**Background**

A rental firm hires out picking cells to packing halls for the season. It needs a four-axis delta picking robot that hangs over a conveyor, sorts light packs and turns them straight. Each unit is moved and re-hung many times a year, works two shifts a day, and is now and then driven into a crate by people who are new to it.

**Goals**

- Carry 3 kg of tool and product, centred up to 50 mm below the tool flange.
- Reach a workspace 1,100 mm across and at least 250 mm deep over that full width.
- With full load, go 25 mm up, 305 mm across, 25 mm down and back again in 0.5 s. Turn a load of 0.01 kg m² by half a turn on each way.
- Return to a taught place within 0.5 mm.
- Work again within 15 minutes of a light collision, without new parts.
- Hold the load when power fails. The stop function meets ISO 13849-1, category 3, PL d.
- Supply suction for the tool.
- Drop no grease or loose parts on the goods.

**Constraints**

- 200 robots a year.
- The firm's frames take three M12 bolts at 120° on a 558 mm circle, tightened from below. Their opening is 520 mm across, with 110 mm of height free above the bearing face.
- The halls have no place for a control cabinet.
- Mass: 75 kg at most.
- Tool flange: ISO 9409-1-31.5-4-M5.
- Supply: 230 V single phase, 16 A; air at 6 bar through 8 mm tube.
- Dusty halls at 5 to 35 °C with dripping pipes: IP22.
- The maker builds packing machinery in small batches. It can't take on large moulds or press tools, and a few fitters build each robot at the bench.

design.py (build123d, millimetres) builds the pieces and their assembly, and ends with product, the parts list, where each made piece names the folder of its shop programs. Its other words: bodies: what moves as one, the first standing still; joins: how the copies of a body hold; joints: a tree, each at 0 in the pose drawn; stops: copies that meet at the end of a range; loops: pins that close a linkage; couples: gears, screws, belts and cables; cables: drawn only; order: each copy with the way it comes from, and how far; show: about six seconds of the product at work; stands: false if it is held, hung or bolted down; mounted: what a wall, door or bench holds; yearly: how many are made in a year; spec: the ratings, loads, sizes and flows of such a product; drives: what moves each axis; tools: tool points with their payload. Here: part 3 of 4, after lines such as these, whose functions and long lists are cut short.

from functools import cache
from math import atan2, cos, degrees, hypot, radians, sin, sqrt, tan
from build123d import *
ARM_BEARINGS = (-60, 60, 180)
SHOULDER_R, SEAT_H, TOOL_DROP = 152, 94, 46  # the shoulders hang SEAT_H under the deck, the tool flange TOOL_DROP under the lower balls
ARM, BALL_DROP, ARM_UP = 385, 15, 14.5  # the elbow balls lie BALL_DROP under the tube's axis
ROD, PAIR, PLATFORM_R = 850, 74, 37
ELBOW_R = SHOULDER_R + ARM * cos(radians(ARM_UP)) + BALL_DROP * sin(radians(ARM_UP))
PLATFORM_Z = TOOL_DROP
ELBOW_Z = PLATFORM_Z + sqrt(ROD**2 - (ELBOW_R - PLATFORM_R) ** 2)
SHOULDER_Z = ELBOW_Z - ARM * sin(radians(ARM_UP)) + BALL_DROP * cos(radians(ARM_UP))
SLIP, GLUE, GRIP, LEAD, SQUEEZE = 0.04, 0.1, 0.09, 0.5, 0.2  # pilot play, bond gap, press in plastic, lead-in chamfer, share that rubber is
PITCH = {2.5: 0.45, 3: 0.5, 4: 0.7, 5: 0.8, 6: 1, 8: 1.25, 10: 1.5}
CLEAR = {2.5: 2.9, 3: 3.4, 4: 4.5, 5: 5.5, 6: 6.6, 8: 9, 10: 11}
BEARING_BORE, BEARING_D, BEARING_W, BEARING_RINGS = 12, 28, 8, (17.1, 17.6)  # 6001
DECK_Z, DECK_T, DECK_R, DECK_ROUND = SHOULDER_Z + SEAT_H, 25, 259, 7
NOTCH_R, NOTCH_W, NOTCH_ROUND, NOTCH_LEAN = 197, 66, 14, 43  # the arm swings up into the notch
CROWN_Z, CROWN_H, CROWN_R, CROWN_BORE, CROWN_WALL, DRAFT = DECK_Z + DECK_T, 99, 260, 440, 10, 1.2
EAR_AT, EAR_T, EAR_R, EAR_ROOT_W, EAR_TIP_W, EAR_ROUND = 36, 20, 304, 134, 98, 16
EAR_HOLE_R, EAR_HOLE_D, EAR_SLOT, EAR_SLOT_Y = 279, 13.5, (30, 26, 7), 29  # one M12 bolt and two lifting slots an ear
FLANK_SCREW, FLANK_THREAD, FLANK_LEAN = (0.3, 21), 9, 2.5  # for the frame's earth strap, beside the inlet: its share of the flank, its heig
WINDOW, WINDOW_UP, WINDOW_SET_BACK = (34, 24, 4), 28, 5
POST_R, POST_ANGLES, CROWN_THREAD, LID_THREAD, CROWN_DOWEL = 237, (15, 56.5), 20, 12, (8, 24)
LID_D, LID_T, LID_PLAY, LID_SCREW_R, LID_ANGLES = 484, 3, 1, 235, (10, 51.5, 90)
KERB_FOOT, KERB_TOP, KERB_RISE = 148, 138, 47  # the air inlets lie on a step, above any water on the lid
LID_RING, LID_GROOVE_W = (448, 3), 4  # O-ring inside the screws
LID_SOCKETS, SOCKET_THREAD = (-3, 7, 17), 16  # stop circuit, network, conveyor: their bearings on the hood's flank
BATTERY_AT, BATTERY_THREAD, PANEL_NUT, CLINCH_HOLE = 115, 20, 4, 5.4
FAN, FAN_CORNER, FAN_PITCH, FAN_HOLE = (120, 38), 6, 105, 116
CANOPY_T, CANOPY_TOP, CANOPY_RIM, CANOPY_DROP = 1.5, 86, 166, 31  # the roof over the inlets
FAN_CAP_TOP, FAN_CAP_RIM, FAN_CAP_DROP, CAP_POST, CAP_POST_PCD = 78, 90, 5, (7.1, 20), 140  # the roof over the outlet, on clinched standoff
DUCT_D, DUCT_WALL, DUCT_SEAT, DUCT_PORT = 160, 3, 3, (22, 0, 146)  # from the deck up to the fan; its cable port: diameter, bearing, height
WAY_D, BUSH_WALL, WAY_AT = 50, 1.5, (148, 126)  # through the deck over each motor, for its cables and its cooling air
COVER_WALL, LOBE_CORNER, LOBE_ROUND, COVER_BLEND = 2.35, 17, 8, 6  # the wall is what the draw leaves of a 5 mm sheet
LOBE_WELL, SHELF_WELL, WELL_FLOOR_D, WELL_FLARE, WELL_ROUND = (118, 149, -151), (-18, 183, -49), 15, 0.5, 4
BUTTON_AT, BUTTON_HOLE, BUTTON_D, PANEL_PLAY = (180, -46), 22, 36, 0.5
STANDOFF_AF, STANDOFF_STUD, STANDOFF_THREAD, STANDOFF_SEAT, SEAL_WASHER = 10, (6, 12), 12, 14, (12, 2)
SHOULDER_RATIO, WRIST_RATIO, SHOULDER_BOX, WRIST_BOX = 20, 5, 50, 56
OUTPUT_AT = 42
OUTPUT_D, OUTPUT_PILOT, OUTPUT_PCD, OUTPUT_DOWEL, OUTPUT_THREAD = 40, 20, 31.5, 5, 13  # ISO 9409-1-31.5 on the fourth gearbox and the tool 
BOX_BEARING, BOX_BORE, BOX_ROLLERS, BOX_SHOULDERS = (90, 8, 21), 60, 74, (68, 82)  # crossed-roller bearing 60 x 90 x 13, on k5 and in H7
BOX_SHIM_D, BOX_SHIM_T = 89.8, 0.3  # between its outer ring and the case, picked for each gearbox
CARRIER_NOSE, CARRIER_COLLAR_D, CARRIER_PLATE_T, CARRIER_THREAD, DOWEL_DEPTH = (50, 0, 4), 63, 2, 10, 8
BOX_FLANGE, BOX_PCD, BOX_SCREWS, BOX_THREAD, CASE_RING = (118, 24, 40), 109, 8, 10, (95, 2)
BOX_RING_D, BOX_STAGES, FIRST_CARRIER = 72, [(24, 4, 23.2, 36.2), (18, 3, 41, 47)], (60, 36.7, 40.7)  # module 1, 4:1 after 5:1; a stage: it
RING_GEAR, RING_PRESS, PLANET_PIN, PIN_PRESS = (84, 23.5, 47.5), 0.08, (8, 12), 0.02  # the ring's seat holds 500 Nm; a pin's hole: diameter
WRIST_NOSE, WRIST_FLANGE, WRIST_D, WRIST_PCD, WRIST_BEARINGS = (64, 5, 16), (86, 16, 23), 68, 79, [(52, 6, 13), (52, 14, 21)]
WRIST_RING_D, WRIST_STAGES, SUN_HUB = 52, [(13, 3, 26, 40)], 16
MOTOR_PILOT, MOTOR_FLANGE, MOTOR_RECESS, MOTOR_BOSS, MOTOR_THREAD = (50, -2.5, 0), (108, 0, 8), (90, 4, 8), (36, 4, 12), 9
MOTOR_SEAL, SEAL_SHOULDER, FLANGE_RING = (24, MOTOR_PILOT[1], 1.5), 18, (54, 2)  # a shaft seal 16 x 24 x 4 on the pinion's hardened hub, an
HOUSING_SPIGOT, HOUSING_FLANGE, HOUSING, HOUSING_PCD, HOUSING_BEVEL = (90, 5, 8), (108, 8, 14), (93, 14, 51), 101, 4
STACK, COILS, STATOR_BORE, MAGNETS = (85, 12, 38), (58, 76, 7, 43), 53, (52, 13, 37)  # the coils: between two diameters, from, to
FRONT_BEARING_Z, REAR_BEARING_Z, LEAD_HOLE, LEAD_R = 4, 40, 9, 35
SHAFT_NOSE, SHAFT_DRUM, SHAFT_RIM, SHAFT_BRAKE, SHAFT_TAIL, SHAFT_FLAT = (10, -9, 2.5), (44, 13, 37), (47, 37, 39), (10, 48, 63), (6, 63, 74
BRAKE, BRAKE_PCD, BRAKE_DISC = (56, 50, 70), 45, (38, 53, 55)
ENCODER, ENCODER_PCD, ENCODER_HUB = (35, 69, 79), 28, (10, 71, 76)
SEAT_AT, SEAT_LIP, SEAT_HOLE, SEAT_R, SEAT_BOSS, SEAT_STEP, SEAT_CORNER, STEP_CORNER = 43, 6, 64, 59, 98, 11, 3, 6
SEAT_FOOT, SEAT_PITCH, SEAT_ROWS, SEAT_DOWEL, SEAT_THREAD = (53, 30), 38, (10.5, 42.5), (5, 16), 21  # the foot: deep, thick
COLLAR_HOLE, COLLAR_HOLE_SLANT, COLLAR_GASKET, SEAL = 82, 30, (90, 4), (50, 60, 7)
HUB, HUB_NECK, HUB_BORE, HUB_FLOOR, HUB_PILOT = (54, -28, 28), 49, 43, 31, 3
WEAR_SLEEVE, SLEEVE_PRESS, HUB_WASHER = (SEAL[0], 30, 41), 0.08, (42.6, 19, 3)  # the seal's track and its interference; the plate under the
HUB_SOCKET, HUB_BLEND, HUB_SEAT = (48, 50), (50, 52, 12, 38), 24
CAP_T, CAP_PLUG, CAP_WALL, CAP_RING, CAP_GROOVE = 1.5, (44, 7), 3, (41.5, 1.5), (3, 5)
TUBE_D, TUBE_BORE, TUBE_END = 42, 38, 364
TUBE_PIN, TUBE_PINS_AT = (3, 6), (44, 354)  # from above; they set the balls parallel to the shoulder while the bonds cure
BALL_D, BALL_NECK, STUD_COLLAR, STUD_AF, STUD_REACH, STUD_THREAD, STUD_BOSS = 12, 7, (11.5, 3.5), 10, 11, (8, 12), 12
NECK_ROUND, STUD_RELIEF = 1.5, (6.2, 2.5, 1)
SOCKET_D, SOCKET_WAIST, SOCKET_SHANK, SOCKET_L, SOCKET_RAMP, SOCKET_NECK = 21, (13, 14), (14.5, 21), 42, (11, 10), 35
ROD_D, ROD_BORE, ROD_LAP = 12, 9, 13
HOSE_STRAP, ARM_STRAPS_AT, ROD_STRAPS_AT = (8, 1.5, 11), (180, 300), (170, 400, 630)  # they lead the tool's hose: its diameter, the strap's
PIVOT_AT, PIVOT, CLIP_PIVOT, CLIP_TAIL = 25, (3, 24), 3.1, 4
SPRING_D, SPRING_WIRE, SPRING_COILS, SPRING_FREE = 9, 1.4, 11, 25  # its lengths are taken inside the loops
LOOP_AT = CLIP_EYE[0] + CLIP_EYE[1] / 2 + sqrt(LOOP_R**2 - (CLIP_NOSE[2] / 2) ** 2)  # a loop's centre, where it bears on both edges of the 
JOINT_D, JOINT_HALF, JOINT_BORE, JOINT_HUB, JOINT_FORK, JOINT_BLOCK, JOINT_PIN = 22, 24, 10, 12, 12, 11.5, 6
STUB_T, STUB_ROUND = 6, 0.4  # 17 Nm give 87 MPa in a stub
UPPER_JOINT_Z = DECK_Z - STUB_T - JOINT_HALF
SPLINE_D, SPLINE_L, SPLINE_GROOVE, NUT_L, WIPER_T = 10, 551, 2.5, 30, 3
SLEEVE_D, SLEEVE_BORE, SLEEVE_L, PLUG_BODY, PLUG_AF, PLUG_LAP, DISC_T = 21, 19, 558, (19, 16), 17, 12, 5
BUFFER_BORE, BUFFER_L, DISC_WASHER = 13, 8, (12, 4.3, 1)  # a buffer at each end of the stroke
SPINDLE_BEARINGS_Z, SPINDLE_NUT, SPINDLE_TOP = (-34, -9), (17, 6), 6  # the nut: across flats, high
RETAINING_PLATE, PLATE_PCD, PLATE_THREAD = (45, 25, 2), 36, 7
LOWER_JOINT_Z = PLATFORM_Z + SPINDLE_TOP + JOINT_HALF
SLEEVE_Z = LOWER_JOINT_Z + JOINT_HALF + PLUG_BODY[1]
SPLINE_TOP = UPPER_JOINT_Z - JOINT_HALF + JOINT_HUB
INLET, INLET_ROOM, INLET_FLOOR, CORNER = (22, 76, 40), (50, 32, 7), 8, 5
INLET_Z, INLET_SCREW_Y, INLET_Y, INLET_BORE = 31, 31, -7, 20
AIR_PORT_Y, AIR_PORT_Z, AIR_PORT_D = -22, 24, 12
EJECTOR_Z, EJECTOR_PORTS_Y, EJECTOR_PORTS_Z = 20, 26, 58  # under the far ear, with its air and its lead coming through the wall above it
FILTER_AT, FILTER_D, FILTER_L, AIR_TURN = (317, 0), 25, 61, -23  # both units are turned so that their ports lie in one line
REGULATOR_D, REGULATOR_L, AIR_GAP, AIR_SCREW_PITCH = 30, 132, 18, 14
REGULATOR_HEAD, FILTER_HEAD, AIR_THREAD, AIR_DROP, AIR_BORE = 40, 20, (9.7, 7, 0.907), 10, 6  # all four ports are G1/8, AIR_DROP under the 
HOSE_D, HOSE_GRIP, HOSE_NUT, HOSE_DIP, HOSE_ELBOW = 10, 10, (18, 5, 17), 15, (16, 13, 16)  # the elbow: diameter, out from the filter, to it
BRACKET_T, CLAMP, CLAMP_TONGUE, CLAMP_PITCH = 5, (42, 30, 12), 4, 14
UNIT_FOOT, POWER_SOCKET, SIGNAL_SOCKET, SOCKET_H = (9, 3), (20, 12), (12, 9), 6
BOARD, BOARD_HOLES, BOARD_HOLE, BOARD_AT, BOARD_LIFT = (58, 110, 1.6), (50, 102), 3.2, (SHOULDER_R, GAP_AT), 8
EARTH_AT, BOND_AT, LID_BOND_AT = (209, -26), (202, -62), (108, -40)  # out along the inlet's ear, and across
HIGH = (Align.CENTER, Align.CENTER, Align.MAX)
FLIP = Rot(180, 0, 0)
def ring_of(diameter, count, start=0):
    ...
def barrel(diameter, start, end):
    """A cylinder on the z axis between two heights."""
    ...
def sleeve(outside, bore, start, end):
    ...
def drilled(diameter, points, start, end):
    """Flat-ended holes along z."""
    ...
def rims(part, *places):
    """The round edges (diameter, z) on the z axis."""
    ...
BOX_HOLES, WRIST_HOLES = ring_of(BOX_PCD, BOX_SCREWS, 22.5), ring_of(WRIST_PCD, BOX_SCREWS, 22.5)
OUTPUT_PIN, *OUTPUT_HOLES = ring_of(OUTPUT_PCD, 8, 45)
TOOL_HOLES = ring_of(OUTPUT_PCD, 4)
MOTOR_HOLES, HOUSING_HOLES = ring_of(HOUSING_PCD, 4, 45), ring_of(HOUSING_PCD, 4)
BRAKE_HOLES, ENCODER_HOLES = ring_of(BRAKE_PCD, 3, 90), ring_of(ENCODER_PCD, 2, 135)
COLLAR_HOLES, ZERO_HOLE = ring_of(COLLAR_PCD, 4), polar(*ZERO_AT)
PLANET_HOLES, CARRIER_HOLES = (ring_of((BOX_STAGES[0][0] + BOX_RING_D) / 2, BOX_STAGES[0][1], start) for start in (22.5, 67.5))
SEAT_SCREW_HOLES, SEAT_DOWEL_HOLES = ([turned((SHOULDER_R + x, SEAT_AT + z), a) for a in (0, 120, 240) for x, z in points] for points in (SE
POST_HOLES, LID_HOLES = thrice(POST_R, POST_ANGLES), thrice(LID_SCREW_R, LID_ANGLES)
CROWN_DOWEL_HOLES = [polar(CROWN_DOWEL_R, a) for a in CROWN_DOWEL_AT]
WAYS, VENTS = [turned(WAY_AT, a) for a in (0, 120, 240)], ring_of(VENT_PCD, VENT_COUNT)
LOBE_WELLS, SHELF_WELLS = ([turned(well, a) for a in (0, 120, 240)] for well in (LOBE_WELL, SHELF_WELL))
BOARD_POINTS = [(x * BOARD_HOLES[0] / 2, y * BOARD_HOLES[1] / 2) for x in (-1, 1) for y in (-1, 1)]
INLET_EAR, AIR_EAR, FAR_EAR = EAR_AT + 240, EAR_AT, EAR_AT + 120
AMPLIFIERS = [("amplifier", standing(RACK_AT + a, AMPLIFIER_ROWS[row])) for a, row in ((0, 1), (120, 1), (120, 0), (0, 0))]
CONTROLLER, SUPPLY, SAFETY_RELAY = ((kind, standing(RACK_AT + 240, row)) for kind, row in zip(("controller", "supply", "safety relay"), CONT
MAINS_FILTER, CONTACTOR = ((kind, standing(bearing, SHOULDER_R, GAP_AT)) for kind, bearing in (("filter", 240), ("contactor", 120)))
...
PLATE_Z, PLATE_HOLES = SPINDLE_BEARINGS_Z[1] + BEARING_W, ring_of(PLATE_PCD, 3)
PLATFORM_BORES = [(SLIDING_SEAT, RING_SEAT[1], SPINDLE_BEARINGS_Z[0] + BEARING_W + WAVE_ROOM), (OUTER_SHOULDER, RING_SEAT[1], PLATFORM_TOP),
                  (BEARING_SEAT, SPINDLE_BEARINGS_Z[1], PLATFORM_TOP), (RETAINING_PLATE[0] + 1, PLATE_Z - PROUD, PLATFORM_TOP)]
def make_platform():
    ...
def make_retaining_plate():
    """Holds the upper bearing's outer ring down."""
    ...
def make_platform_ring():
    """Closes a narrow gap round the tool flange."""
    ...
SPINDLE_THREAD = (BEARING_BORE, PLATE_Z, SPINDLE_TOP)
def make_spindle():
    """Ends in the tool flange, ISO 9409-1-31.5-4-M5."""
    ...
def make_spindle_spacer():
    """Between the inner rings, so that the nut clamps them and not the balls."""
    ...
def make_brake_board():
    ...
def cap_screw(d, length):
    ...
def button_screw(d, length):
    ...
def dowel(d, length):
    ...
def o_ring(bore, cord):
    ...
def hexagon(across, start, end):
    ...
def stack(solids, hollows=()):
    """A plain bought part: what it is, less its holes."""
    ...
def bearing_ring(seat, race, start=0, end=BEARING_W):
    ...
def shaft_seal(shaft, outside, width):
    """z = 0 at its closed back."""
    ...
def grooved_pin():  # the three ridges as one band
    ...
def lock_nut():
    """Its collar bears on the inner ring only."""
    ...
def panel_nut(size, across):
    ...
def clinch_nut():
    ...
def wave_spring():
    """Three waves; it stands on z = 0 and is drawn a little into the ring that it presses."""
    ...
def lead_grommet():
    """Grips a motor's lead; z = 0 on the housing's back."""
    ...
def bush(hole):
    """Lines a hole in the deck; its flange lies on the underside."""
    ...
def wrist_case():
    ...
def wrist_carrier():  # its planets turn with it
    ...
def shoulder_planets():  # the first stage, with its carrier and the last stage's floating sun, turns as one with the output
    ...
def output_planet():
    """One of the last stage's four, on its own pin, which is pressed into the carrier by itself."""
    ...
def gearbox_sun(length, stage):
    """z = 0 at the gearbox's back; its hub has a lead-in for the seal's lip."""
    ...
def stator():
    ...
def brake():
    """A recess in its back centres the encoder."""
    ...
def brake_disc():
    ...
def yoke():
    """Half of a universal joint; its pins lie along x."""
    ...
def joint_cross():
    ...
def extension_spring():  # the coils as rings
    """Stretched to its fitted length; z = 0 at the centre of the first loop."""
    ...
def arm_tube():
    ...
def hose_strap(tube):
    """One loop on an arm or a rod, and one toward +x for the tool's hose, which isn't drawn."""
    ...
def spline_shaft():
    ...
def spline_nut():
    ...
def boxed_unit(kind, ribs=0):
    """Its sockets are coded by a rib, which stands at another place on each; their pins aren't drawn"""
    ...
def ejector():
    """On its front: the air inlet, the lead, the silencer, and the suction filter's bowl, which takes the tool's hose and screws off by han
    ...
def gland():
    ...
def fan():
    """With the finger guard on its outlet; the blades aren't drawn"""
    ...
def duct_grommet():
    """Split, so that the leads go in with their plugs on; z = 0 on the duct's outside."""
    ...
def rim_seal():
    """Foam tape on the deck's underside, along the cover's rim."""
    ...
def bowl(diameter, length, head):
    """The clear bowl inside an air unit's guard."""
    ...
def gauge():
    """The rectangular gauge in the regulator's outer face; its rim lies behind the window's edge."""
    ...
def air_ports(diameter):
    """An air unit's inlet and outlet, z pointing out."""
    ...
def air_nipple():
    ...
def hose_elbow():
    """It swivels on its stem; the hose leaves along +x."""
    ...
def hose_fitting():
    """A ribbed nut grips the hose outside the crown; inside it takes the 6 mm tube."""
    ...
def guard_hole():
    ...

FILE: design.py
def bowl_unit(diameter, length, head, windows=()):
    """An air service unit: z = 0 at its top, a port block, and a bowl guard with sight slots. The way through element and valve is drawn straight"""
    inlet, outlet = air_ports(diameter)
    ports = [inlet * barrel(AIR_BORE, -diameter, 0), *(port * barrel(AIR_THREAD[0], -AIR_THREAD[1] - 2, 0) for port in (inlet, outlet)), *windows]
    with BuildPart() as part:
        with BuildSketch():
            RectangleRounded(diameter, diameter, diameter / 4)
        extrude(amount=-head)
        add([barrel(diameter - 4, -head - 2, -head), barrel(diameter - 1, -length, -head - 2)])
        fillet(rims(part, (diameter - 1, -length)), diameter / 5)
        with Locations((0, 0, -length + 0.42 * (length - head))), PolarLocations(diameter / 2, 4, start_angle=55 - AIR_TURN):
            Box(6, 6, 0.42 * (length - head), mode=Mode.SUBTRACT)
        add([bowl(diameter, length, head), *drilled(4, ring_of(AIR_SCREW_PITCH, 2), -9, 0), barrel(5, -length, 6 - length), *ports], mode=Mode.SUBTRACT)
    return part.part


DISPLAY_WALL = (CROWN_WALL + 2) * cos(radians(NOTCH_LEAN))


def display():
    """Bedded in sealant, with room for the cast window to stray; z = 0 on the crown's outer face."""
    with BuildPart() as part:
        with BuildSketch(Plane.XY.offset(-WINDOW_SET_BACK)):
            RectangleRounded(WINDOW[0] - 2, WINDOW[1] - 2, WINDOW[2] - 1)
        extrude(amount=WINDOW_SET_BACK - DISPLAY_WALL)
        with Locations((0, 0, -DISPLAY_WALL)):
            Box(WINDOW[0] - 1, WINDOW[1] + 3, 5, align=HIGH)
    return part.part


def thread(male, d, start, end, points=((0, 0),), pitch=None):
    return [{"male": male, "d": d, "pitch": pitch or PITCH[d], "from": [*p[:2], start], "to": [*p[:2], end]} for p in points]


# ================================================================ places
HOME = Rot(0, 0, ARM_BEARINGS[0])
DECK, CROWN = Pos(0, 0, DECK_Z) * HOME, Pos(0, 0, CROWN_Z) * HOME
LID = CROWN * Pos(0, 0, LID_Z)
HOOD_UNDER, HOOD = (LID * Pos(0, 0, KERB_RISE + z) for z in (0, LID_T))
CANOPY, FAN_CAP = (HOOD * Pos(0, 0, FAN[1] + z) for z in (0, CAP_POST[1]))
*LID_PORTS, BATTERY = (LID * place for place, _ in FLANK_HOLES)
DUCT_GROMMET = DECK * Rot(0, 0, DUCT_PORT[1]) * Pos(DUCT_D / 2, 0, DUCT_PORT[2]) * Plane.YZ.location
SHOULDERS = [Rot(0, 0, a) * Pos(SHOULDER_R, 0, SHOULDER_Z) * Rot(-90, 0, 0) for a in ARM_BEARINGS]
HUBS = [shoulder * Rot(0, 0, -ARM_UP) for shoulder in SHOULDERS]
ELBOWS = [hub * Pos(ARM, 0, 0) * Rot(0, 90, 0) * Rot(0, 0, 90) for hub in HUBS]
WRIST = DECK  # the fourth gearbox's output face is flush with the deck's underside
WRIST_CASE = WRIST * Rot(0, 0, 90)  # its motor's lead faces the duct's port
BOXES = [shoulder * Pos(0, 0, OUTPUT_AT) for shoulder in SHOULDERS]
CARRIERS = [hub * Pos(0, 0, OUTPUT_AT) for hub in HUBS]
MOTORS = [box * Pos(0, 0, SHOULDER_BOX) for box in BOXES] + [WRIST_CASE * Pos(0, 0, WRIST_BOX)]
PLATFORM = Pos(0, 0, PLATFORM_Z) * HOME
UPPER_JOINT, LOWER_JOINT = Pos(0, 0, UPPER_JOINT_Z) * HOME, Pos(0, 0, LOWER_JOINT_Z) * HOME
QUARTER = Rot(0, 0, 90)
YOKES = [UPPER_JOINT * FLIP, UPPER_JOINT * QUARTER, LOWER_JOINT * QUARTER * FLIP, LOWER_JOINT]
SPLINE, SLEEVE = Pos(0, 0, SPLINE_TOP) * HOME * QUARTER, Pos(0, 0, SLEEVE_Z) * HOME * QUARTER
NUTS_Z = [SLEEVE_L - WIPER_T - k * NUT_L for k in (1, 2)]
BUFFERS_Z = [PLUG_LAP, NUTS_Z[1] - BUFFER_L]

def rod_place(bearing, side):
    """At an elbow ball: z down the rod, x toward the other rod of the pair."""
    down = Vector(PLATFORM_R - ELBOW_R, 0, PLATFORM_Z - ELBOW_Z)
    return Rot(0, 0, bearing) * Plane(origin=(ELBOW_R, side * PAIR / 2, ELBOW_Z), x_dir=(0, -side, 0), z_dir=down).location


RODS = [rod_place(bearing, side) for bearing in ARM_BEARINGS for side in (-1, 1)]
ARM_STRAPS = [HUBS[1] * Pos(x, 0, 0) * Rot(0, 90, 0) * Rot(0, 0, -90) for x in ARM_STRAPS_AT]  # the hose lies on top of the arm beside the ejector
ROD_STRAPS = [RODS[2] * Pos(0, 0, z) * QUARTER for z in ROD_STRAPS_AT]  # and on the outer side of one of its rods
SOCKETS = RODS + [rod * Pos(0, 0, ROD) * FLIP for rod in RODS]
STUDS = [socket * Rot(0, -90, 0) for socket in SOCKETS]
CLIPS = [socket * Pos(0, 0, PIVOT_AT) for socket in SOCKETS]
INLET_BOX = CROWN * wall_plane(INLET_EAR, 0, INLET_Z).location
FRAME_EARTH = CROWN * flank_plane(INLET_EAR, *FLANK_SCREW).location
AIR_PORT = CROWN * wall_plane(AIR_EAR, AIR_PORT_Y, AIR_PORT_Z).location
BRACKET = CROWN * Rot(0, 0, AIR_EAR) * Pos(0, 0, CROWN_H - EAR_T - BRACKET_T)
BUTTON = DECK * shelf_plane(*BUTTON_AT).location
EJECTOR = CROWN * wall_plane(FAR_EAR, 0, EJECTOR_Z).location
EJECTOR_FITTING, EJECTOR_GLAND = (CROWN * wall_plane(FAR_EAR, 0, EJECTOR_PORTS_Z).location * Pos(*point) for point in EJECTOR_PORTS)
DISPLAY = CROWN * WINDOW_PLANE.location
BRAKE_BOARD = DECK * Pos(*BOARD_AT, DECK_T + BOARD_LIFT)
EARTHS = [DECK * Rot(0, 0, INLET_EAR) * Pos(*point, DECK_T) for point in (EARTH_AT, BOND_AT)] + [HOOD_UNDER * Pos(*LID_BOND) * FLIP]
LUG_T, LUG_L, LOCK_T = 1, 14, 1.2
FILTER, REGULATOR = (BRACKET * unit for unit in AIR_UNITS)
SHOP_AIR, FILTER_IN, FILTER_OUT = REGULATOR * air_ports(REGULATOR_D)[0], FILTER * air_ports(FILTER_D)[0], FILTER * air_ports(FILTER_D)[1] * Rot(0, 0, -HOSE_DIP)
WELLS = LOBE_WELLS + SHELF_WELLS
WELL_Z = [LOBE_WELL[2]] * 3 + [SHELF_WELL[2]] * 3


def behind_flank(across):
    """A nut inside the curved flank bears on two corners."""
    return -LID_T - across**2 * sin(radians(FLANK_SLOPE)) / (6 * FLANK_R)


def spread(places, points, z=0, turn=Location()):
    return [place * Pos(*point[:2], z) * turn for place in places for point in points]


if __name__ == "__main__":
    motor_flange, motor_housing, rotor_shaft, motor_seat = make_motor_flange(), make_motor_housing(), make_rotor_shaft(), make_motor_seat()
    collar, collar_gasket, hub, hub_cap, elbow_head = make_collar(), make_collar_gasket(), make_hub(), make_hub_cap(), make_elbow_head()
    ball_stud, socket, liner, clip, spring = make_ball_stud(), make_socket(), make_liner(), make_clip(), extension_spring()
    lobe_post, shelf_post = make_lobe_post(), make_shelf_post()
    mount_pad, hub_washer = make_mount_pad(), make_hub_washer()
    shoulder_case, shoulder_carrier, carrier_plate = make_gearbox_case(), make_gearbox_carrier(), make_carrier_plate()
    ring_gear, planet_set, shoulder_sun = sleeve(RING_GEAR[0] + RING_PRESS, BOX_RING_D + 0.4, *RING_GEAR[1:]), shoulder_planets(), gearbox_sun(SHOULDER_BOX, BOX_STAGES[-1])
    last_planet, bearing_shim = output_planet(), sleeve(BOX_SHIM_D, BOX_SHOULDERS[1], 0, BOX_SHIM_T)
    roller_outer, roller_inner = bearing_ring(BOX_BEARING[0], BOX_ROLLERS + SLIP, *BOX_BEARING[1:]), bearing_ring(BOX_BORE, BOX_ROLLERS - SLIP, *BOX_BEARING[1:])
    wrist_bearing = sleeve(WRIST_BEARINGS[0][0], OUTPUT_D + SLIP, 0, WRIST_BEARINGS[0][2] - WRIST_BEARINGS[0][1])
    inner_ring, outer_ring, preload_spring = bearing_ring(BEARING_BORE, BEARING_RINGS[0]), bearing_ring(BEARING_D, BEARING_RINGS[1]), wave_spring()
    stator_pack, magnet_ring, grommet, brake_body, brake_hub = stator(), sleeve(MAGNETS[0], SHAFT_DRUM[0], *MAGNETS[1:]), lead_grommet(), brake(), brake_disc()
    encoder = stack([ENCODER], [(21, ENCODER[1], ENCODER[2] - 1), (7, *ENCODER[1:]), *drilled(CLEAR[3], ENCODER_HOLES, *ENCODER[1:])])
    encoder_disc = stack([ENCODER_HUB, (20, SHAFT_TAIL[2], SHAFT_TAIL[2] + 1)], [(SHAFT_TAIL[0] + SLIP, *SHAFT_TAIL[1:]), (CLEAR[3], *ENCODER_HUB[1:])])
    lip_seal, motor_seal = shaft_seal(*SEAL), shaft_seal(SUN_HUB, MOTOR_SEAL[0], MOTOR_SEAL[2] - MOTOR_SEAL[1])
    upper_tube, rod_tube, wear_sleeve = arm_tube(), sleeve(ROD_D, ROD_BORE, 0, ROD - 2 * (SOCKET_L - ROD_LAP)), sleeve(WEAR_SLEEVE[0], HUB_NECK - SLEEVE_PRESS, *WEAR_SLEEVE[1:])
    joint_yoke, cross, ball_nut, pivot_pin = yoke(), joint_cross(), spline_nut(), grooved_pin()
    arm_strap, rod_strap = hose_strap(TUBE_D), hose_strap(ROD_D)
    amplifier, seal_washer, buffer = boxed_unit("amplifier", ribs=11), sleeve(SEAL_WASHER[0], 5.3, 0, SEAL_WASHER[1]), sleeve(SLEEVE_BORE - GLUE, BUFFER_BORE, 0, BUFFER_L)
    spacer, lug = sleeve(6, 3.2, 0, BOARD_LIFT), stack([(8, 0, LUG_T), Pos(-2, 3, 0) * Solid.make_box(4, LUG_L - 3, LUG_T)], [(4.3, 0, LUG_T)])
    lid_socket, socket_nut = stack([hexagon(19, 0, 3), (12, 3, 13), (SOCKET_THREAD, -8, 0)], [(9, 5, 13)]), panel_nut(SOCKET_THREAD, 19)
    cap_post, sheet_nut, way_bush = sleeve(CAP_POST[0], 4, 0, CAP_POST[1]), clinch_nut(), bush(WAY_D)
    drain = stack([(5, 0, 5), (11, -7, 0), (7, -11, -7), (4.5, -17, -11)], [(2, -17, 5)])
    bulkhead = stack([hexagon(17, 0, 5), (14, 5, 14), (AIR_PORT_D, -14, 0)], [(6, -14, 14)])
    supply_socket = stack([(INLET_BORE, -8, 0), hexagon(33, 0, 5), (25, 5, 15), (19, 15, 18), (23, 18, 27), (19, 27, 30), (22, 30, 44)], [(16, 34, 44)])
    button = stack([(BUTTON_D, 0, 2), (BUTTON_D - 10, 2, 7), (BUTTON_HOLE, -20, 0)], [sleeve(BUTTON_D - 14, BUTTON_D - 16, 4, 7), (BUTTON_D - 16, 6, 7)])
    motor_bearings = spread(MOTORS, [(0, 0)], FRONT_BEARING_Z) + spread(MOTORS, [(0, 0)], REAR_BEARING_Z)
    spindle_bearings = [PLATFORM * Pos(0, 0, z) for z in SPINDLE_BEARINGS_Z]
    spring_seats = spread(MOTORS, [(0, 0)], FRONT_SEAT[1]) + [PLATFORM * Pos(0, 0, PLATFORM_BORES[0][2]) * FLIP]
    pin_seats = [hub_place * Pos(x, 0, 0) * Rot(90, 0, 0) * Pos(0, 0, d / 2 - TUBE_PIN[1]) for hub_place in HUBS for x, d in zip(TUBE_PINS_AT, (HUB_SOCKET[0], TUBE_D))]
    dowel_seats = spread(HUBS, [OUTPUT_PIN], OUTPUT_AT - 8) + spread([WRIST], [OUTPUT_PIN], -STUB_T)
    assembly = Compound(children=[
        DECK * make_deck(),  # Deck-1
        CROWN * make_crown(),  # Crown-1
        *[place * cap_screw(10, 40) for place in spread([DECK], POST_HOLES, 0, FLIP)],  # Crown screw
        *[place * dowel(*CROWN_DOWEL) for place in spread([CROWN], CROWN_DOWEL_HOLES, -CROWN_DOWEL[1] / 2)],  # Crown dowel
        *[place * mount_pad for place in spread([CROWN], EAR_HOLES, CROWN_H)],  # Mount pad
        CROWN * Pos(0, 0, (LID_GROOVE_Z + LID_Z) / 2) * o_ring(*LID_RING),  # Lid ring-1
        LID * make_lid(),  # Lid-1
        *[place * button_screw(5, 12) for place in spread([LID], LID_HOLES, LID_T)],  # Lid screw
        *[place * sheet_nut for place in spread([HOOD_UNDER], FAN_HOLES, 0, FLIP) + [HOOD * Pos(*LID_BOND)]],  # Clinch nut
        *[place * lid_socket for place in LID_PORTS],  # Lid socket
        *[place * Pos(0, 0, behind_flank(19)) * socket_nut for place in LID_PORTS],  # Socket nut
        BATTERY * stack([hexagon(24, 0, 3), (20, 3, 8), (BATTERY_THREAD, -8, 0), (17.5, -30, -8)]),  # Battery holder-1
        BATTERY * Pos(0, 0, behind_flank(24)) * panel_nut(BATTERY_THREAD, 24),  # Holder nut-1
        HOOD * fan(),  # Fan-1
        HOOD * make_filter_mat(),  # Filter mat-1
        CANOPY * make_canopy(),  # Canopy-1
        *[place * cap_screw(4, 45) for place in spread([CANOPY], FAN_HOLES, CANOPY_T)],  # Fan screw
        *[place * cap_post for place in spread([CANOPY], CAP_POSTS)],  # Cap standoff
        FAN_CAP * make_fan_cap(),  # Fan cap-1
        *[place * button_screw(4, 8) for place in spread([FAN_CAP], CAP_POSTS, CANOPY_T)],  # Fan cap screw
        DECK * make_duct(),  # Duct-1
        HOOD_UNDER * FLIP * make_duct_gasket(),  # Duct gasket-1
        DUCT_GROMMET * duct_grommet(),  # Duct grommet-1
        DECK * make_cover(),  # Cover-1
        DECK * rim_seal(),  # Rim seal-1
        DECK * FLIP * make_throat_gasket(),  # Throat gasket-1
        *[place * lobe_post for place in spread([DECK], LOBE_WELLS)],  # Lobe post
        *[place * shelf_post for place in spread([DECK], SHELF_WELLS)],  # Shelf post
        *[DECK * Pos(*well, z + COVER_WALL) * seal_washer for well, z in zip(WELLS, WELL_Z)],  # Seal washer
        *[DECK * Pos(*well, z) * FLIP * button_screw(5, 12) for well, z in zip(WELLS, WELL_Z)],  # Cover screw
        *[place * way_bush for place in spread([DECK], WAYS)],  # Cable bush
        *[shoulder * Pos(0, 0, SEAT_AT) * motor_seat for shoulder in SHOULDERS],  # Motor seat
        *[place * cap_screw(8, 35) for place in spread([DECK], SEAT_SCREW_HOLES, SEAT_GRIP)],  # Seat screw
        *[place * dowel(*SEAT_DOWEL) for place in spread([DECK], SEAT_DOWEL_HOLES, -SEAT_DOWEL[1] / 2)],  # Seat dowel
        *[box * shoulder_case for box in BOXES],  # Gearbox case
        *[carrier * shoulder_carrier for carrier in CARRIERS],  # Gearbox carrier
        *[motor * shoulder_sun for motor in MOTORS[:3]],  # Gearbox sun
        *[box * ring_gear for box in BOXES],  # Gearbox ring gear
        *[carrier * planet_set for carrier in CARRIERS],  # Gearbox planets
        *[place * last_planet for place in spread(CARRIERS, PLANET_HOLES)],  # Output planet
        *[box * roller_outer for box in BOXES],  # Gearbox bearing
        *[carrier * roller_inner for carrier in CARRIERS],  # Gearbox bearing inner ring
        *[box * Pos(0, 0, BOX_BEARING[2]) * bearing_shim for box in BOXES],  # Bearing shim
        *[carrier * Pos(0, 0, BOX_BEARING[2]) * carrier_plate for carrier in CARRIERS],  # Carrier plate
        *[place * cap_screw(4, 10) for place in spread(CARRIERS, CARRIER_HOLES, BOX_BEARING[2] + CARRIER_PLATE_T)],  # Carrier screw
        *[shoulder * Pos(0, 0, SEAT_AT + sum(SEAT_GROOVE[2:]) / 2) * o_ring(*CASE_RING) for shoulder in SHOULDERS],  # Case ring
        *[place * cap_screw(5, 20) for place in spread(SHOULDERS, BOX_HOLES, SEAT_AT + SEAT_STEP, FLIP)],  # Gearbox screw
        WRIST_CASE * wrist_case(),  # Wrist gearbox case-1
        WRIST * wrist_carrier(),  # Wrist gearbox carrier-1
        MOTORS[3] * gearbox_sun(WRIST_BOX, WRIST_STAGES[-1]),  # Wrist gearbox sun-1
        *[WRIST * Pos(0, 0, start) * wrist_bearing for _, start, _ in WRIST_BEARINGS],  # Wrist gearbox bearing
        *[place * cap_screw(4, 16) for place in spread([DECK], WRIST_HOLES, WRIST_SEAT - WRIST_GRIP, FLIP)],  # Wrist gearbox screw
        *[motor * motor_flange for motor in MOTORS],  # Motor flange
        *[motor * Pos(0, 0, MOTOR_SEAL[2]) * FLIP * motor_seal for motor in MOTORS],  # Motor seal
        *[motor * Pos(0, 0, sum(FLANGE_GROOVE[2:]) / 2) * o_ring(*FLANGE_RING) for motor in MOTORS],  # Flange ring
        *[place * cap_screw(4, 20) for place in spread(MOTORS, MOTOR_HOLES, HOUSING_FLANGE[2])],  # Flange screw
        *[place * outer_ring for place in motor_bearings + spindle_bearings],  # Bearing outer ring
        *[place * inner_ring for place in motor_bearings + spindle_bearings],  # Bearing inner ring
        *[place * preload_spring for place in spring_seats],  # Wave spring
        *[motor * rotor_shaft for motor in MOTORS],  # Rotor shaft
        *[motor * magnet_ring for motor in MOTORS],  # Rotor
        *[motor * stator_pack for motor in MOTORS],  # Stator
        *[motor * motor_housing for motor in MOTORS],  # Motor housing
        *[place * grommet for place in spread(MOTORS, [(0, -LEAD_R)], HOUSING[2])],  # Lead grommet
        *[place * cap_screw(4, 12) for place in spread(MOTORS, HOUSING_HOLES, HOUSING_FLANGE[2])],  # Housing screw
        *[motor * brake_body for motor in MOTORS],  # Brake
        *[motor * brake_hub for motor in MOTORS],  # Brake disc
        *[place * cap_screw(3, 25) for place in spread(MOTORS, BRAKE_HOLES, BRAKE[2])],  # Brake screw
        *[motor * encoder for motor in MOTORS],  # Encoder
        *[motor * encoder_disc for motor in MOTORS],  # Encoder disc
        *[place * cap_screw(3, 16) for place in spread(MOTORS, ENCODER_HOLES, ENCODER[2])],  # Encoder screw
        *[place * cap_screw(3, 8) for place in spread(MOTORS, [(0, 0)], ENCODER_HUB[2])],  # Tail screw
        *[shoulder * collar for shoulder in SHOULDERS],  # Collar
        *[shoulder * COLLAR_SHOULDER.location * collar_gasket for shoulder in SHOULDERS],  # Collar gasket
        *[shoulder * Pos(0, 0, SEAL_Z) * lip_seal for shoulder in SHOULDERS],  # Lip seal
        *[place * cap_screw(4, 16) for place in spread(SHOULDERS, COLLAR_HOLES, SEAT_AT - COLLAR_GRIP, FLIP)],  # Collar screw
        *[place * hub for place in HUBS],  # Hub
        *[place * wear_sleeve for place in HUBS],  # Wear sleeve
        *[place * Pos(0, 0, HUB_FLOOR - HUB_WASHER[2]) * hub_washer for place in HUBS],  # Hub washer
        *[place * cap_screw(6, 25) for place in spread(HUBS, OUTPUT_HOLES, HUB_FLOOR - HUB_WASHER[2], FLIP)],  # Hub screw
        *[place * dowel(OUTPUT_DOWEL, 14) for place in dowel_seats],  # Output dowel
        *[place * Pos(0, 0, HUB[1]) * hub_cap for place in HUBS],  # Hub cap
        *[place * Pos(0, 0, HUB[1] + sum(CAP_GROOVE) / 2) * o_ring(*CAP_RING) for place in HUBS],  # Cap ring
        *[place * Pos(HUB_SEAT, 0, 0) * Rot(0, 90, 0) * upper_tube for place in HUBS],  # Arm tube
        *[place * elbow_head for place in ELBOWS],  # Elbow head
        *[place * arm_strap for place in ARM_STRAPS],  # Arm strap
        *[place * dowel(*TUBE_PIN) for place in pin_seats],  # Tube pin
        *[place * ball_stud for place in STUDS],  # Ball stud
        *[place * Pos(0, 0, SOCKET_L - ROD_LAP) * rod_tube for place in RODS],  # Rod
        *[place * rod_strap for place in ROD_STRAPS],  # Rod strap
        *[place * socket for place in SOCKETS],  # Socket
        *[place * Rot(0, 90, 0) * liner for place in SOCKETS],  # Liner
        *[place * Rot(90, 0, 0) * Pos(0, 0, -PIVOT[1] / 2) * pivot_pin for place in CLIPS],  # Pivot pin
        *[place * clip for place in CLIPS],  # Clip
        *[place * Pos(LOOP_AT, 0, 0) * Rot(0, 90, 0) * spring for place in CLIPS[::2]],  # Spring
        WRIST * make_drive_stub(),  # Drive stub-1
        *[place * cap_screw(5, 12) for place in spread([WRIST], TOOL_HOLES, -STUB_T, FLIP)],  # Stub screw
        *[place * joint_yoke for place in YOKES],  # Yoke
        *[place * cross for place in (UPPER_JOINT, LOWER_JOINT)],  # Cross
        *[place * Pos(0, 0, -JOINT_HALF) * joint_key() for place in YOKES],  # Joint key
        SPLINE * spline_shaft(),  # Spline shaft-1
        SPLINE * Pos(0, 0, -SPLINE_L) * make_guide_disc(),  # Guide disc-1
        SPLINE * Pos(0, 0, -SPLINE_L - DISC_T) * FLIP * sleeve(*DISC_WASHER[:2], 0, DISC_WASHER[2]),  # Disc washer-1
        SPLINE * Pos(0, 0, -SPLINE_L - DISC_T - DISC_WASHER[2]) * FLIP * cap_screw(4, 16),  # Disc screw-1
        *[SLEEVE * Pos(0, 0, z) * ball_nut for z in NUTS_Z],  # Spline nut
        *[SLEEVE * Pos(0, 0, z) * buffer for z in BUFFERS_Z],  # Buffer
        SLEEVE * sleeve(SLEEVE_BORE, SPLINE_D, SLEEVE_L - WIPER_T, SLEEVE_L),  # Wiper-1
        SLEEVE * sleeve(SLEEVE_D, SLEEVE_BORE, 0, SLEEVE_L),  # Telescope tube-1
        SLEEVE * make_tube_plug(),  # Tube plug-1
        PLATFORM * make_platform(),  # Platform-1
        PLATFORM * make_platform_ring(),  # Platform ring-1
        PLATFORM * Pos(0, 0, PLATE_Z) * make_retaining_plate(),  # Retaining plate-1
        *[place * cap_screw(3, 8) for place in spread([PLATFORM], PLATE_HOLES, PLATE_Z + RETAINING_PLATE[2])],  # Plate screw
        PLATFORM * make_spindle(),  # Spindle-1
        PLATFORM * make_spindle_spacer(),  # Spindle spacer-1
        PLATFORM * Pos(0, 0, SPINDLE_THREAD[1]) * lock_nut(),  # Spindle nut-1
        *[DECK * place * amplifier for _, place in AMPLIFIERS],  # Amplifier
        DECK * CONTROLLER[1] * boxed_unit("controller"),  # Controller-1
        DECK * SUPPLY[1] * boxed_unit("supply", ribs=7),  # Power supply-1
        DECK * SAFETY_RELAY[1] * boxed_unit("safety relay"),  # Safety relay-1
        DECK * MAINS_FILTER[1] * boxed_unit("filter"),  # Mains filter-1
        DECK * CONTACTOR[1] * boxed_unit("contactor", ribs=3),  # Contactor-1
        DECK * RESISTOR[1] * boxed_unit("resistor", ribs=9),  # Braking resistor-1
        EJECTOR * ejector(),  # Ejector-1
        *[place * cap_screw(4, 12) for place in [DECK * foot for foot in TOP_FEET + UNDER_FEET] + spread([EJECTOR], feet("ejector"), UNIT_FOOT[1])],  # Unit screw
        *[place * lug for place in EARTHS],  # Earth lug
        *[place * sleeve(7, 4.1, LUG_T, LUG_T + LOCK_T) for place in EARTHS],  # Earth lock washer
        *[place * Pos(0, 0, LUG_T + LOCK_T) * cap_screw(4, 10) for place in EARTHS[:2]],  # Earth screw
        EARTHS[2] * Pos(0, 0, LUG_T + LOCK_T) * cap_screw(4, 8),  # Lid earth screw-1
        FRAME_EARTH * button_screw(4, 8),  # Frame earth screw-1
        BRAKE_BOARD * make_brake_board(),  # Brake board-1
        *[place * spacer for place in spread([BRAKE_BOARD], BOARD_POINTS, -BOARD_LIFT)],  # Board spacer
        *[place * cap_screw(3, 16) for place in spread([BRAKE_BOARD], BOARD_POINTS, BOARD[2])],  # Board screw
        DISPLAY * display(),  # Status display-1
        BUTTON * button,  # Release button-1
        BUTTON * Pos(0, 0, -COVER_WALL) * panel_nut(BUTTON_HOLE, 26),  # Button nut-1
        INLET_BOX * make_inlet_box(),  # Inlet box-1
        *[place * cap_screw(5, 30) for place in spread([INLET_BOX], INLET_SCREWS, INLET[0])],  # Inlet screw

        INLET_BOX * Pos(INLET_Y, 0, INLET[0]) * supply_socket,  # Supply socket-1
        AIR_PORT * hose_fitting(),  # Hose fitting-1
        EJECTOR_FITTING * bulkhead,  # Air fitting-1
        EJECTOR_GLAND * gland(),  # Cable gland-1
        BRACKET * make_air_bracket(),  # Air bracket-1
        BRACKET * Pos(EAR_HOLE_R, -EAR_SLOT_Y, BRACKET_T + EAR_T) * make_bracket_clamp(),  # Bracket clamp-1
        *[place * cap_screw(6, 30) for place in spread([BRACKET], CLAMP_HOLES, 0, FLIP)],  # Clamp screw
        FILTER * bowl_unit(FILTER_D, FILTER_L, FILTER_HEAD),  # Air filter-1
        FILTER * bowl(FILTER_D, FILTER_L, FILTER_HEAD),  # Filter bowl-1
        REGULATOR * bowl_unit(REGULATOR_D, REGULATOR_L, REGULATOR_HEAD, [gauge(), guard_hole()]),  # Air regulator-1
        REGULATOR * bowl(REGULATOR_D, REGULATOR_L, REGULATOR_HEAD),  # Regulator bowl-1
        REGULATOR * gauge(),  # Air gauge-1
        SHOP_AIR * stack([(AIR_THREAD[0], -AIR_THREAD[1], 0), hexagon(13, 0, 4), (13, 4, 15)], [(AIR_BORE, -AIR_THREAD[1], 4), (8, 4, 15)]),  # Air inlet-1
        FILTER_IN * air_nipple(),  # Air nipple-1
        FILTER_OUT * hose_elbow(),  # Hose elbow-1
        *[unit * Pos(0, 0, -length) * drain for unit, length in ((FILTER, FILTER_L), (REGULATOR, REGULATOR_L))],  # Drain
        *[place * cap_screw(4, 12) for place in spread([BRACKET], AIR_HOLES, BRACKET_T)],  # Air unit screw
    ])


# ================================================================ the product
def at(place, x=0, y=0, z=0):
    return list((place * Pos(x, y, z)).position)


def way(place, x=0, y=0, z=1):
    return [b - a for a, b in zip(at(place), at(place, x, y, z))]


def named(name, first, count=1):
    return [f"{name}-{first + k}" for k in range(count)]


def made(folder, material, finish, **more):
    return {"folder": folder, "material": material, "finish": finish, **more}


def bought(name, material, finish, grams=None, **more):
    return {"bought": name, "material": material, "finish": finish, **({"grams": grams} if grams else {}), **more}


def pipe_thread(start=0, way=-1):
    return thread(True, AIR_THREAD[0], start, start + way * AIR_THREAD[1], pitch=AIR_THREAD[2])


def air_threads(diameter, length):
    """An air unit's two screws, its drain and its two ports."""
    ports = [{"male": False, "d": AIR_THREAD[0], "pitch": AIR_THREAD[2], "from": at(place), "to": at(place, z=-AIR_THREAD[1] - 2)} for place in air_ports(diameter)]
    return thread(False, 4, 0, -9, ring_of(AIR_SCREW_PITCH, 2)) + thread(False, 5, -length, 6 - length) + ports


def nut_thread(size, pitch):
    return thread(False, size, 0, -PANEL_NUT, pitch=pitch)


ALU, CAST, STEEL, SHAFTING, POM = "aluminium 6061-T6", "aluminium A356", "steel C45", "stainless steel 420", "acetal (POM)"
WHITE, GREY, BLACK, CARBON = "#e4e4e1 paint", "#4a4c50 paint", "#1b1b1d paint", "#161618 plastic"
# The fourth gearbox is of the direct-mount kind: no input clamp, and a loose pinion that the motor's maker presses on its shaft.
# It, the gear set, the motor kit and the brake have the sizes of their class, not those of one make
GEAR_SET = "two-stage planetary gear set 20:1 without housing, module 1, ring 72, suns 18 and 24 teeth, hardened and ground, planets on needles"  # 179 Nm give 400 MPa at the roots, 1,200 on the flanks
ROLLER_BEARING = "sealed crossed-roller bearing 60 x 90 x 13 (RB 6013 UU), 18 kN"
WRIST_GEARBOX = "direct-mount precision planetary gearbox 5:1, size 64 flange output, ground gears, 40 Nm, 3 arcmin"
MOTOR = "frameless AC servo motor 85 x 26, 230 V 1 kW, 3.2 Nm, 3000 rpm, with thermistor"
HOLDING_BRAKE = "spring-applied holding brake 24 V 7 W, 2.5 Nm"
ABSOLUTE_ENCODER = "absolute encoder kit 35 mm, 17 bit, multi-turn, 5 V"
UNIVERSAL_JOINT = "needle-bearing universal joint 10 x 22 x 48, bores 10 U6 with 3 mm keyways, greased for life, 22 Nm at 45 degrees"  # the drive's 13 Nm make 17 between the joints, at the workspace's rim
BALL_SPLINE = f"ball spline 10, cut to {SPLINE_L}, one end 10 h6 with a keyway, with two nuts 19 x 30"
AIR_FILTER, AIR_REGULATOR = "miniature air filter G1/8, 10 bar", "air filter regulator G1/8 with gauge, 10 bar"
SCREWS = {"Crown screw": "M10x40", "Seat screw": "M8x35", "Gearbox screw": "M5x20", "Wrist gearbox screw": "M4x16", "Flange screw": "M4x20", "Housing screw": "M4x12", "Brake screw": "M3x25",
          "Encoder screw": "M3x16", "Tail screw": "M3x8", "Hub screw": "M6x25", "Stub screw": "M5x12", "Disc screw": "M4x16", "Unit screw": "M4x12",
          "Earth screw": "M4x10", "Lid earth screw": "M4x8", "Board screw": "M3x16", "Clamp screw": "M6x30", "Air unit screw": "M4x12",
          "Fan screw": "M4x45", "Carrier screw": "M4x10", "Plate screw": "M3x8"}
BRIGHT_SCREWS = {"Collar screw": "M4x16", "Inlet screw": "M5x30"}
DOWELS = {"Crown dowel": CROWN_DOWEL, "Seat dowel": SEAT_DOWEL, "Output dowel": (OUTPUT_DOWEL, 14), "Tube pin": TUBE_PIN}  # m6 in H7
STUD_TAPS = [(STUD_FACE * side, (STUD_FACE - STUD_DEPTH) * side) for side in (-1, 1)]


def stud_taps(places):
    return [{"male": False, "d": STUD_THREAD[0], "pitch": PITCH[STUD_THREAD[0]], "from": at(place, y=a), "to": at(place, y=b)} for place in places for a, b in STUD_TAPS]


PIECES = {
    "Deck": made("deck", ALU, WHITE, threads=thread(False, 6, 0, STANDOFF_SEAT, WELLS)),
    "Crown": made("crown", CAST, WHITE),
    "Mount pad": made("mount_pad", ALU, "aluminium"),
    "Lid": made("lid", "aluminium 3003-H14", "aluminium"),
    "Canopy": made("canopy", "aluminium 3003-H14", "aluminium"),
    "Fan cap": made("fan_cap", "aluminium 3003-H14", "aluminium"),
    "Filter mat": made("filter_mat", "foam", "#2c2e33 plastic"),
    "Duct": made("duct", "PC V0", "clear"),
    "Duct gasket": made("duct_gasket", "foam", "#d9d9d6 plastic"),
    "Cover": made("cover", "ABS V0", "#e4e4e1 plastic"),
    "Throat gasket": made("throat_gasket", "foam", "#d9d9d6 plastic"),
    "Lobe post": made("lobe_post", ALU, "aluminium", threads=thread(True, 6, 2, STANDOFF_STUD[1])),
    "Shelf post": made("shelf_post", ALU, "aluminium", threads=thread(True, 6, 2, STANDOFF_STUD[1])),
    "Motor seat": made("motor_seat", ALU, "aluminium"),
    "Gearbox case": made("gearbox_case", STEEL, "blackened steel"),
    "Gearbox carrier": made("gearbox_carrier", STEEL, "steel"),
    "Carrier plate": made("carrier_plate", STEEL, "steel"),
    "Motor flange": made("motor_flange", ALU, "aluminium"),
    "Motor housing": made("motor_housing", ALU, "black anodised aluminium"),
    "Rotor shaft": made("rotor_shaft", STEEL, "steel"),
    "Collar": made("collar", ALU, BLACK),
    "Collar gasket": made("collar_gasket", "foam", "#d9d9d6 plastic"),
    "Hub": made("hub", CAST, "#5c5f65 paint"),
    "Hub washer": made("hub_washer", STEEL, "zinc steel"),
    "Hub cap": made("hub_cap", POM, "#1b1b1d plastic"),
    "Elbow head": made("elbow_head", CAST, GREY, threads=stud_taps([Pos(BALL_DROP, 0, 0)])),
    "Ball stud": made("ball_stud", SHAFTING, "stainless steel", threads=thread(True, STUD_THREAD[0], -STUD_REACH - STUD_RELIEF[1], -STUD_REACH - STUD_THREAD[1])),
    "Socket": made("socket", ALU, GREY),
    "Liner": made("liner", POM, "white plastic"),
    "Clip": made("clip", "PA6-GF30", "black plastic"),
    "Drive stub": made("drive_stub", SHAFTING, "stainless steel"),
    "Guide disc": made("guide_disc", POM, "white plastic"),
    "Tube plug": made("tube_plug", SHAFTING, "stainless steel"),
    "Platform": made("platform", CAST, "#37393c paint", threads=stud_taps(BARS)),
    "Platform ring": made("platform_ring", ALU, "#37393c paint"),
    "Retaining plate": made("retaining_plate", "stainless steel 304", "stainless steel"),
    "Spindle": made("spindle", SHAFTING, "stainless steel"),
    "Spindle spacer": made("spindle_spacer", SHAFTING, "stainless steel"),
    "Inlet box": made("inlet_box", ALU, "aluminium"),
    "Air bracket": made("air_bracket", "stainless steel 304", "stainless steel"),
    "Bracket clamp": made("bracket_clamp", ALU, "#77797d paint"),
    "Brake board": made("brake_board", "FR4", "green"),
    "Gearbox ring gear": bought(GEAR_SET, "steel", "steel", 270),
    "Gearbox planets": bought(GEAR_SET, "steel", "steel", 214),
    "Output planet": bought(GEAR_SET, "steel", "steel", 49),
    "Gearbox sun": bought(GEAR_SET, "steel", "steel", 13),
    "Gearbox bearing": bought(ROLLER_BEARING, "steel", "steel", 175),
    "Gearbox bearing inner ring": bought(ROLLER_BEARING, "steel", "steel", 125),
    "Bearing shim": bought(f"shim ring {BOX_SHOULDERS[1]} x {BOX_SHIM_D} x {BOX_SHIM_T}, picked from a set of 0.2 to 0.6 in steps of 0.02", "spring steel", "steel"),
    "Wrist gearbox case": bought(WRIST_GEARBOX, "steel", "blackened steel", 1000, threads=thread(False, 4, *WRIST_FLANGE[1:], WRIST_HOLES) + thread(False, 4, WRIST_BOX, WRIST_BOX - MOTOR_THREAD, MOTOR_HOLES)),
    "Wrist gearbox carrier": bought(WRIST_GEARBOX, "steel", "steel", 320, threads=thread(False, 5, 0, OUTPUT_THREAD, OUTPUT_HOLES)),
    "Wrist gearbox sun": bought(WRIST_GEARBOX, "steel", "steel", 36),
    "Wrist gearbox bearing": bought(WRIST_GEARBOX, "steel", "steel", 35),
    "Stator": bought(MOTOR, "copper", "copper", 720),
    "Rotor": bought(MOTOR, "steel", "blackened steel", 110),
    "Brake": bought(HOLDING_BRAKE, "steel", "zinc steel", 300, threads=thread(False, 3, BRAKE[2], BRAKE[2] - 8, ENCODER_HOLES)),
    "Brake disc": bought(HOLDING_BRAKE, "steel", "blackened steel", 25),
    "Encoder": bought(ABSOLUTE_ENCODER, "PBT-GF30", "black plastic", 25),
    "Encoder disc": bought(ABSOLUTE_ENCODER, "aluminium", "aluminium", 3),
    "Bearing outer ring": {"bought": "BEARING 6001"},
    "Bearing inner ring": {"bought": "BEARING 6001"},
    "Wave spring": bought("wave spring washer 21 x 27 x 0.3 for a 6001 bearing, 2.6 high when free, 40 N", "spring steel", "blackened steel", flexible=True),
    "Lead grommet": bought("rubber strain-relief grommet for a 6 mm lead in a 9 mm hole", "rubber EPDM", "black rubber"),
    "Wear sleeve": bought("hardened, plunge-ground shaft wear sleeve 49 x 50 x 11", "stainless steel 420", "stainless steel"),
    "Lip seal": bought("radial shaft seal 50 x 60 x 7", "rubber NBR", "black rubber", 10),
    "Motor seal": bought("radial shaft seal 16 x 24 x 4", "rubber FKM", "brown rubber", 2),
    "Arm tube": bought("carbon fibre tube 42 x 38, cut to 340 and drilled for two pins", "carbon fibre", CARBON, 135),
    "Rod": bought("carbon fibre tube 12 x 9, cut to 792", "carbon fibre", CARBON, 61),
    "Arm strap": bought("releasable double-loop strap 11 wide, for an 8 mm hose on a 42 mm tube", "TPU", "black plastic"),
    "Rod strap": bought("releasable double-loop strap 11 wide, for an 8 mm hose on a 12 mm tube", "TPU", "black plastic"),
    "Telescope tube": bought("carbon fibre tube 21 x 19, cut to 558", "carbon fibre", CARBON, 55),
    "Yoke": bought(UNIVERSAL_JOINT, "steel", "stainless steel", 34),
    "Cross": bought(UNIVERSAL_JOINT, "steel", "steel", 13),
    "Spline shaft": bought(BALL_SPLINE, "steel", "steel", 320, threads=thread(False, 4, -SPLINE_L, 12 - SPLINE_L)),
    "Spline nut": bought(BALL_SPLINE, "steel", "steel", 32),
    "Spring": bought(f"extension spring 1.4 x 9 x {SPRING_FREE} free inside the loops, {SPRING_COILS} coils, 6.9 N/mm, 14 N initial tension, 115 N at most", "stainless steel 304", "stainless steel"),
    "Buffer": bought("polyurethane ring buffer 19 x 13 x 8, 90 Shore A", "TPU", "#c9a227 plastic", 1.5),
    "Disc washer": bought("large washer ISO 7093 M4", "stainless steel 304", "stainless steel"),
    "Wiper": bought("wiper seal 10 x 19 x 3", "rubber NBR", "black rubber", 1),
    "Spindle nut": bought("self-locking hexagon collar nut M12 x 1, 17 across flats", "stainless steel 304", "stainless steel", 9, threads=thread(False, BEARING_BORE, 0, SPINDLE_NUT[1], pitch=1)),
    "Pivot pin": bought("centre-grooved pin ISO 8742 3 x 24", "stainless steel 303", "stainless steel"),
    "Joint key": bought("parallel key DIN 6885 A 3 x 3 x 10", STEEL, "steel"),
    "Lid ring": {"bought": "ORING 448x3"},
    "Cap ring": {"bought": "ORING 41.5x1.5"},
    "Case ring": {"bought": "ORING 95x2"},
    "Flange ring": {"bought": "ORING 54x2"},
    "Cable bush": bought("flanged rubber bush for a 50 mm hole", "rubber EPDM", "black rubber"),
    "Duct grommet": bought("split rubber grommet for four leads in a 22 mm hole", "rubber EPDM", "black rubber"),
    "Rim seal": bought("self-adhesive closed-cell foam tape 6 x 3, white, 1.8 m", "foam", "#e4e4e1 plastic", 5),
    "Amplifier": bought("EtherCAT servo amplifier 230 V 1 kW, 5 A rated, 15 A peak, with two-channel safe torque off and dynamic brake", "aluminium", "#2c2e33 paint", 900),
    "Controller": bought("EtherCAT motion controller 24 V 12 W with I/O and conveyor input", "aluminium", "#8d9299 paint", 600),
    "Power supply": bought("enclosed power supply 230 V to 24 V 150 W", "aluminium", "aluminium", 600),
    "Safety relay": bought("safety relay 24 V 3 W, category 4, two channels with cross-short detection, monitored reset, force-guided contacts, two of them delayed", "PA6", "#e0b800 plastic", 230),
    "Mains filter": bought("mains filter 230 V 16 A with two-pole circuit breaker", "steel", "zinc steel", 450),
    "Contactor": bought("two-pole contactor 230 V 20 A with mirror contact, coil 24 V 3 W", "PA6", "light grey plastic", 250),
    "Fan": bought("axial fan 24 V 12 W, 120 x 38, 300 m3/h, with tacho output and finger guard", "PBT-GF30", "black plastic", 330),
    "Ejector": bought("vacuum ejector with normally open solenoid valve 24 V 1 W, vacuum switch, suction filter and silencer", "PBT-GF30", "#3a3b3e plastic", 140),
    "Braking resistor": bought("aluminium-housed braking resistor 50 ohm 100 W with thermal cut-out: break contact 24 V on its own lead, 150 C, reset by hand", "aluminium", "aluminium", 150),
    "Earth lug": bought("ring terminal M4, 1.5 mm2", "copper", "tin"),
    "Earth lock washer": bought("spring lock washer DIN 7980 M4", "spring steel", "zinc steel"),
    "Board spacer": bought("spacer 6 x 3.2 x 8", "PA6", "white plastic"),
    "Seal washer": bought("rubber washer 5.3 x 12 x 2", "rubber EPDM", "black rubber"),
    "Lid socket": bought("M12 panel socket, 8 poles, M16 x 1.5, with gasket, IP67", "brass", "nickel", 20, threads=thread(True, SOCKET_THREAD, 0, -8, pitch=1.5)),
    "Battery holder": bought("sealed panel cell holder M20 x 1.5 with 3.6 V encoder back-up cell, fuse and blocking diode", "PA6", "black plastic", 22, threads=thread(True, BATTERY_THREAD, 0, -8, pitch=1.5)),
    "Socket nut": bought("panel nut M16 x 1.5", "brass", "nickel", 4, threads=nut_thread(SOCKET_THREAD, 1.5)),
    "Holder nut": bought("panel nut M20 x 1.5", "brass", "nickel", 6, threads=nut_thread(BATTERY_THREAD, 1.5)),
    "Clinch nut": {"bought": "CLINCH M4"},
    "Cap standoff": {"bought": "STANDOFF M4x20"},
    "Cable gland": {"bought": "GLAND M12"},
    "Status display": bought("two-digit LED status display 24 V 0.5 W with smoked window", "PC", "#120c0e plastic", 12),
    "Release button": bought("guarded push button 22 mm with ring lamp 24 V", "aluminium", "#55565a paint", 45, threads=thread(True, BUTTON_HOLE, 0, -12, pitch=1)),
    "Button nut": bought("panel nut M22 x 1", "brass", "nickel", 6, threads=nut_thread(BUTTON_HOLE, 1)),
    "Supply socket": bought("M23 power connector 230 V 20 A, M20 x 1.5", "zinc", "#8a8b8d paint", 90, threads=thread(True, INLET_BORE, 0, -8, pitch=1.5)),
    "Air fitting": bought("push-in bulkhead fitting M12 x 1 for 6 mm tube", "PBT-GF30", "#3a3b3e plastic", 12, threads=thread(True, AIR_PORT_D, 0, -14, pitch=1)),
    "Hose fitting": bought("reducing bulkhead fitting M12 x 1, 10 mm hose to 6 mm tube", "PBT-GF30", "#3a3b3e plastic", 16, threads=thread(True, AIR_PORT_D, 0, -14, pitch=1)),
    "Hose elbow": bought("swivel elbow G1/8 with sealing ring, for 10 mm hose", "brass", "nickel", 24, threads=pipe_thread()),
    "Air nipple": bought("hexagon double nipple G1/8 with sealing rings, swivelling, 32 long", "brass", "nickel", 20, threads=pipe_thread() + pipe_thread(AIR_GAP, 1)),
    "Air filter": bought(AIR_FILTER, "aluminium", "#a4a5a6 paint", 70, threads=air_threads(FILTER_D, FILTER_L)),
    "Air regulator": bought(AIR_REGULATOR, "aluminium", "#97989a paint", 180, threads=air_threads(REGULATOR_D, REGULATOR_L)),
    "Filter bowl": bought(AIR_FILTER, "PC", "#1d2026 plastic", 10),
    "Regulator bowl": bought(AIR_REGULATOR, "PC", "#1d2026 plastic", 22),
    "Air gauge": bought(AIR_REGULATOR, "PC", "#1d2026 plastic", 8),
    "Air inlet": bought("push-in fitting G1/8 for 8 mm tube", "brass", "nickel", 10, threads=pipe_thread()),
    "Drain": bought("drain cock M5", POM, "#1f45a8 plastic", 2, threads=thread(True, 5, 0, 5)),
    "Lid screw": {"bought": "ISO7380 M5x12"},
    "Fan cap screw": {"bought": "ISO7380 M4x8", "finish": "stainless steel"},
    "Cover screw": {"bought": "ISO7380 M5x12", "finish": "stainless steel"},
    "Frame earth screw": {"bought": "ISO7380 M4x8", "finish": "stainless steel"},
    **{name: {"bought": f"ISO4762 {size}"} for name, size in SCREWS.items()},
    **{name: {"bought": f"ISO4762 {size}", "finish": "stainless steel"} for name, size in BRIGHT_SCREWS.items()},
    **{name: {"bought": f"ISO2338 {d}x{length}"} for name, (d, length) in DOWELS.items()},
}

GEARS = [(f"Gearbox sun-{n}", f"Gearbox planets-{n}") for n in (1, 2, 3)] + [("Wrist gearbox sun-1", "Wrist gearbox carrier-1")]
AXES = ["shoulder 1", "shoulder 2", "shoulder 3", "tool"]
ROD_NAMES = [f"{n}{side}" for n in (1, 2, 3) for side in "ab"]
STROKE = (SLEEVE_Z + BUFFERS_Z[0] + BUFFER_L - (SPLINE_TOP - SPLINE_L - DISC_T), SLEEVE_Z + BUFFERS_Z[1] - (SPLINE_TOP - SPLINE_L))
SKEW, TILT = 41, 42  # the rim of the workspace, 1,100 across, asks 40.3 of the rods and of the telescope

# All screws and ball studs but the earth screws and the cover screws go in with medium threadlocker. It cracks ABS, so the cover screws have a dry polyamide patch, DIN 267-28.
bodies = {"base": ["Deck-1"]}
joins = [[f"Crown dowel-{n}", "Crown-1", "press"] for n in (1, 2)] + [[f"Seat dowel-{n + 1}", f"Motor seat-{n // 2 + 1}", "press"] for n in range(6)]
joins += [[name, "Deck-1", "press"] for name in named("Cable bush", 1, 3)] + [[name, "Lid-1", "press"] for name in named("Clinch nut", 1, 5)]
joins += [[name, "Crown-1", "glue"] for name in named("Mount pad", 1, 3)] + [[name, "Deck-1", "glue"] for name in ("Duct-1", "Rim seal-1", "Throat gasket-1")]
joins += [[name, "Canopy-1", "press"] for name in named("Cap standoff", 1, 4)] + [["Duct gasket-1", "Lid-1", "glue"], ["Duct grommet-1", "Duct-1", "press"], ["Filter mat-1", "Lid-1", "rests"]]
joints, loops, couples, drives = [], [], [], []
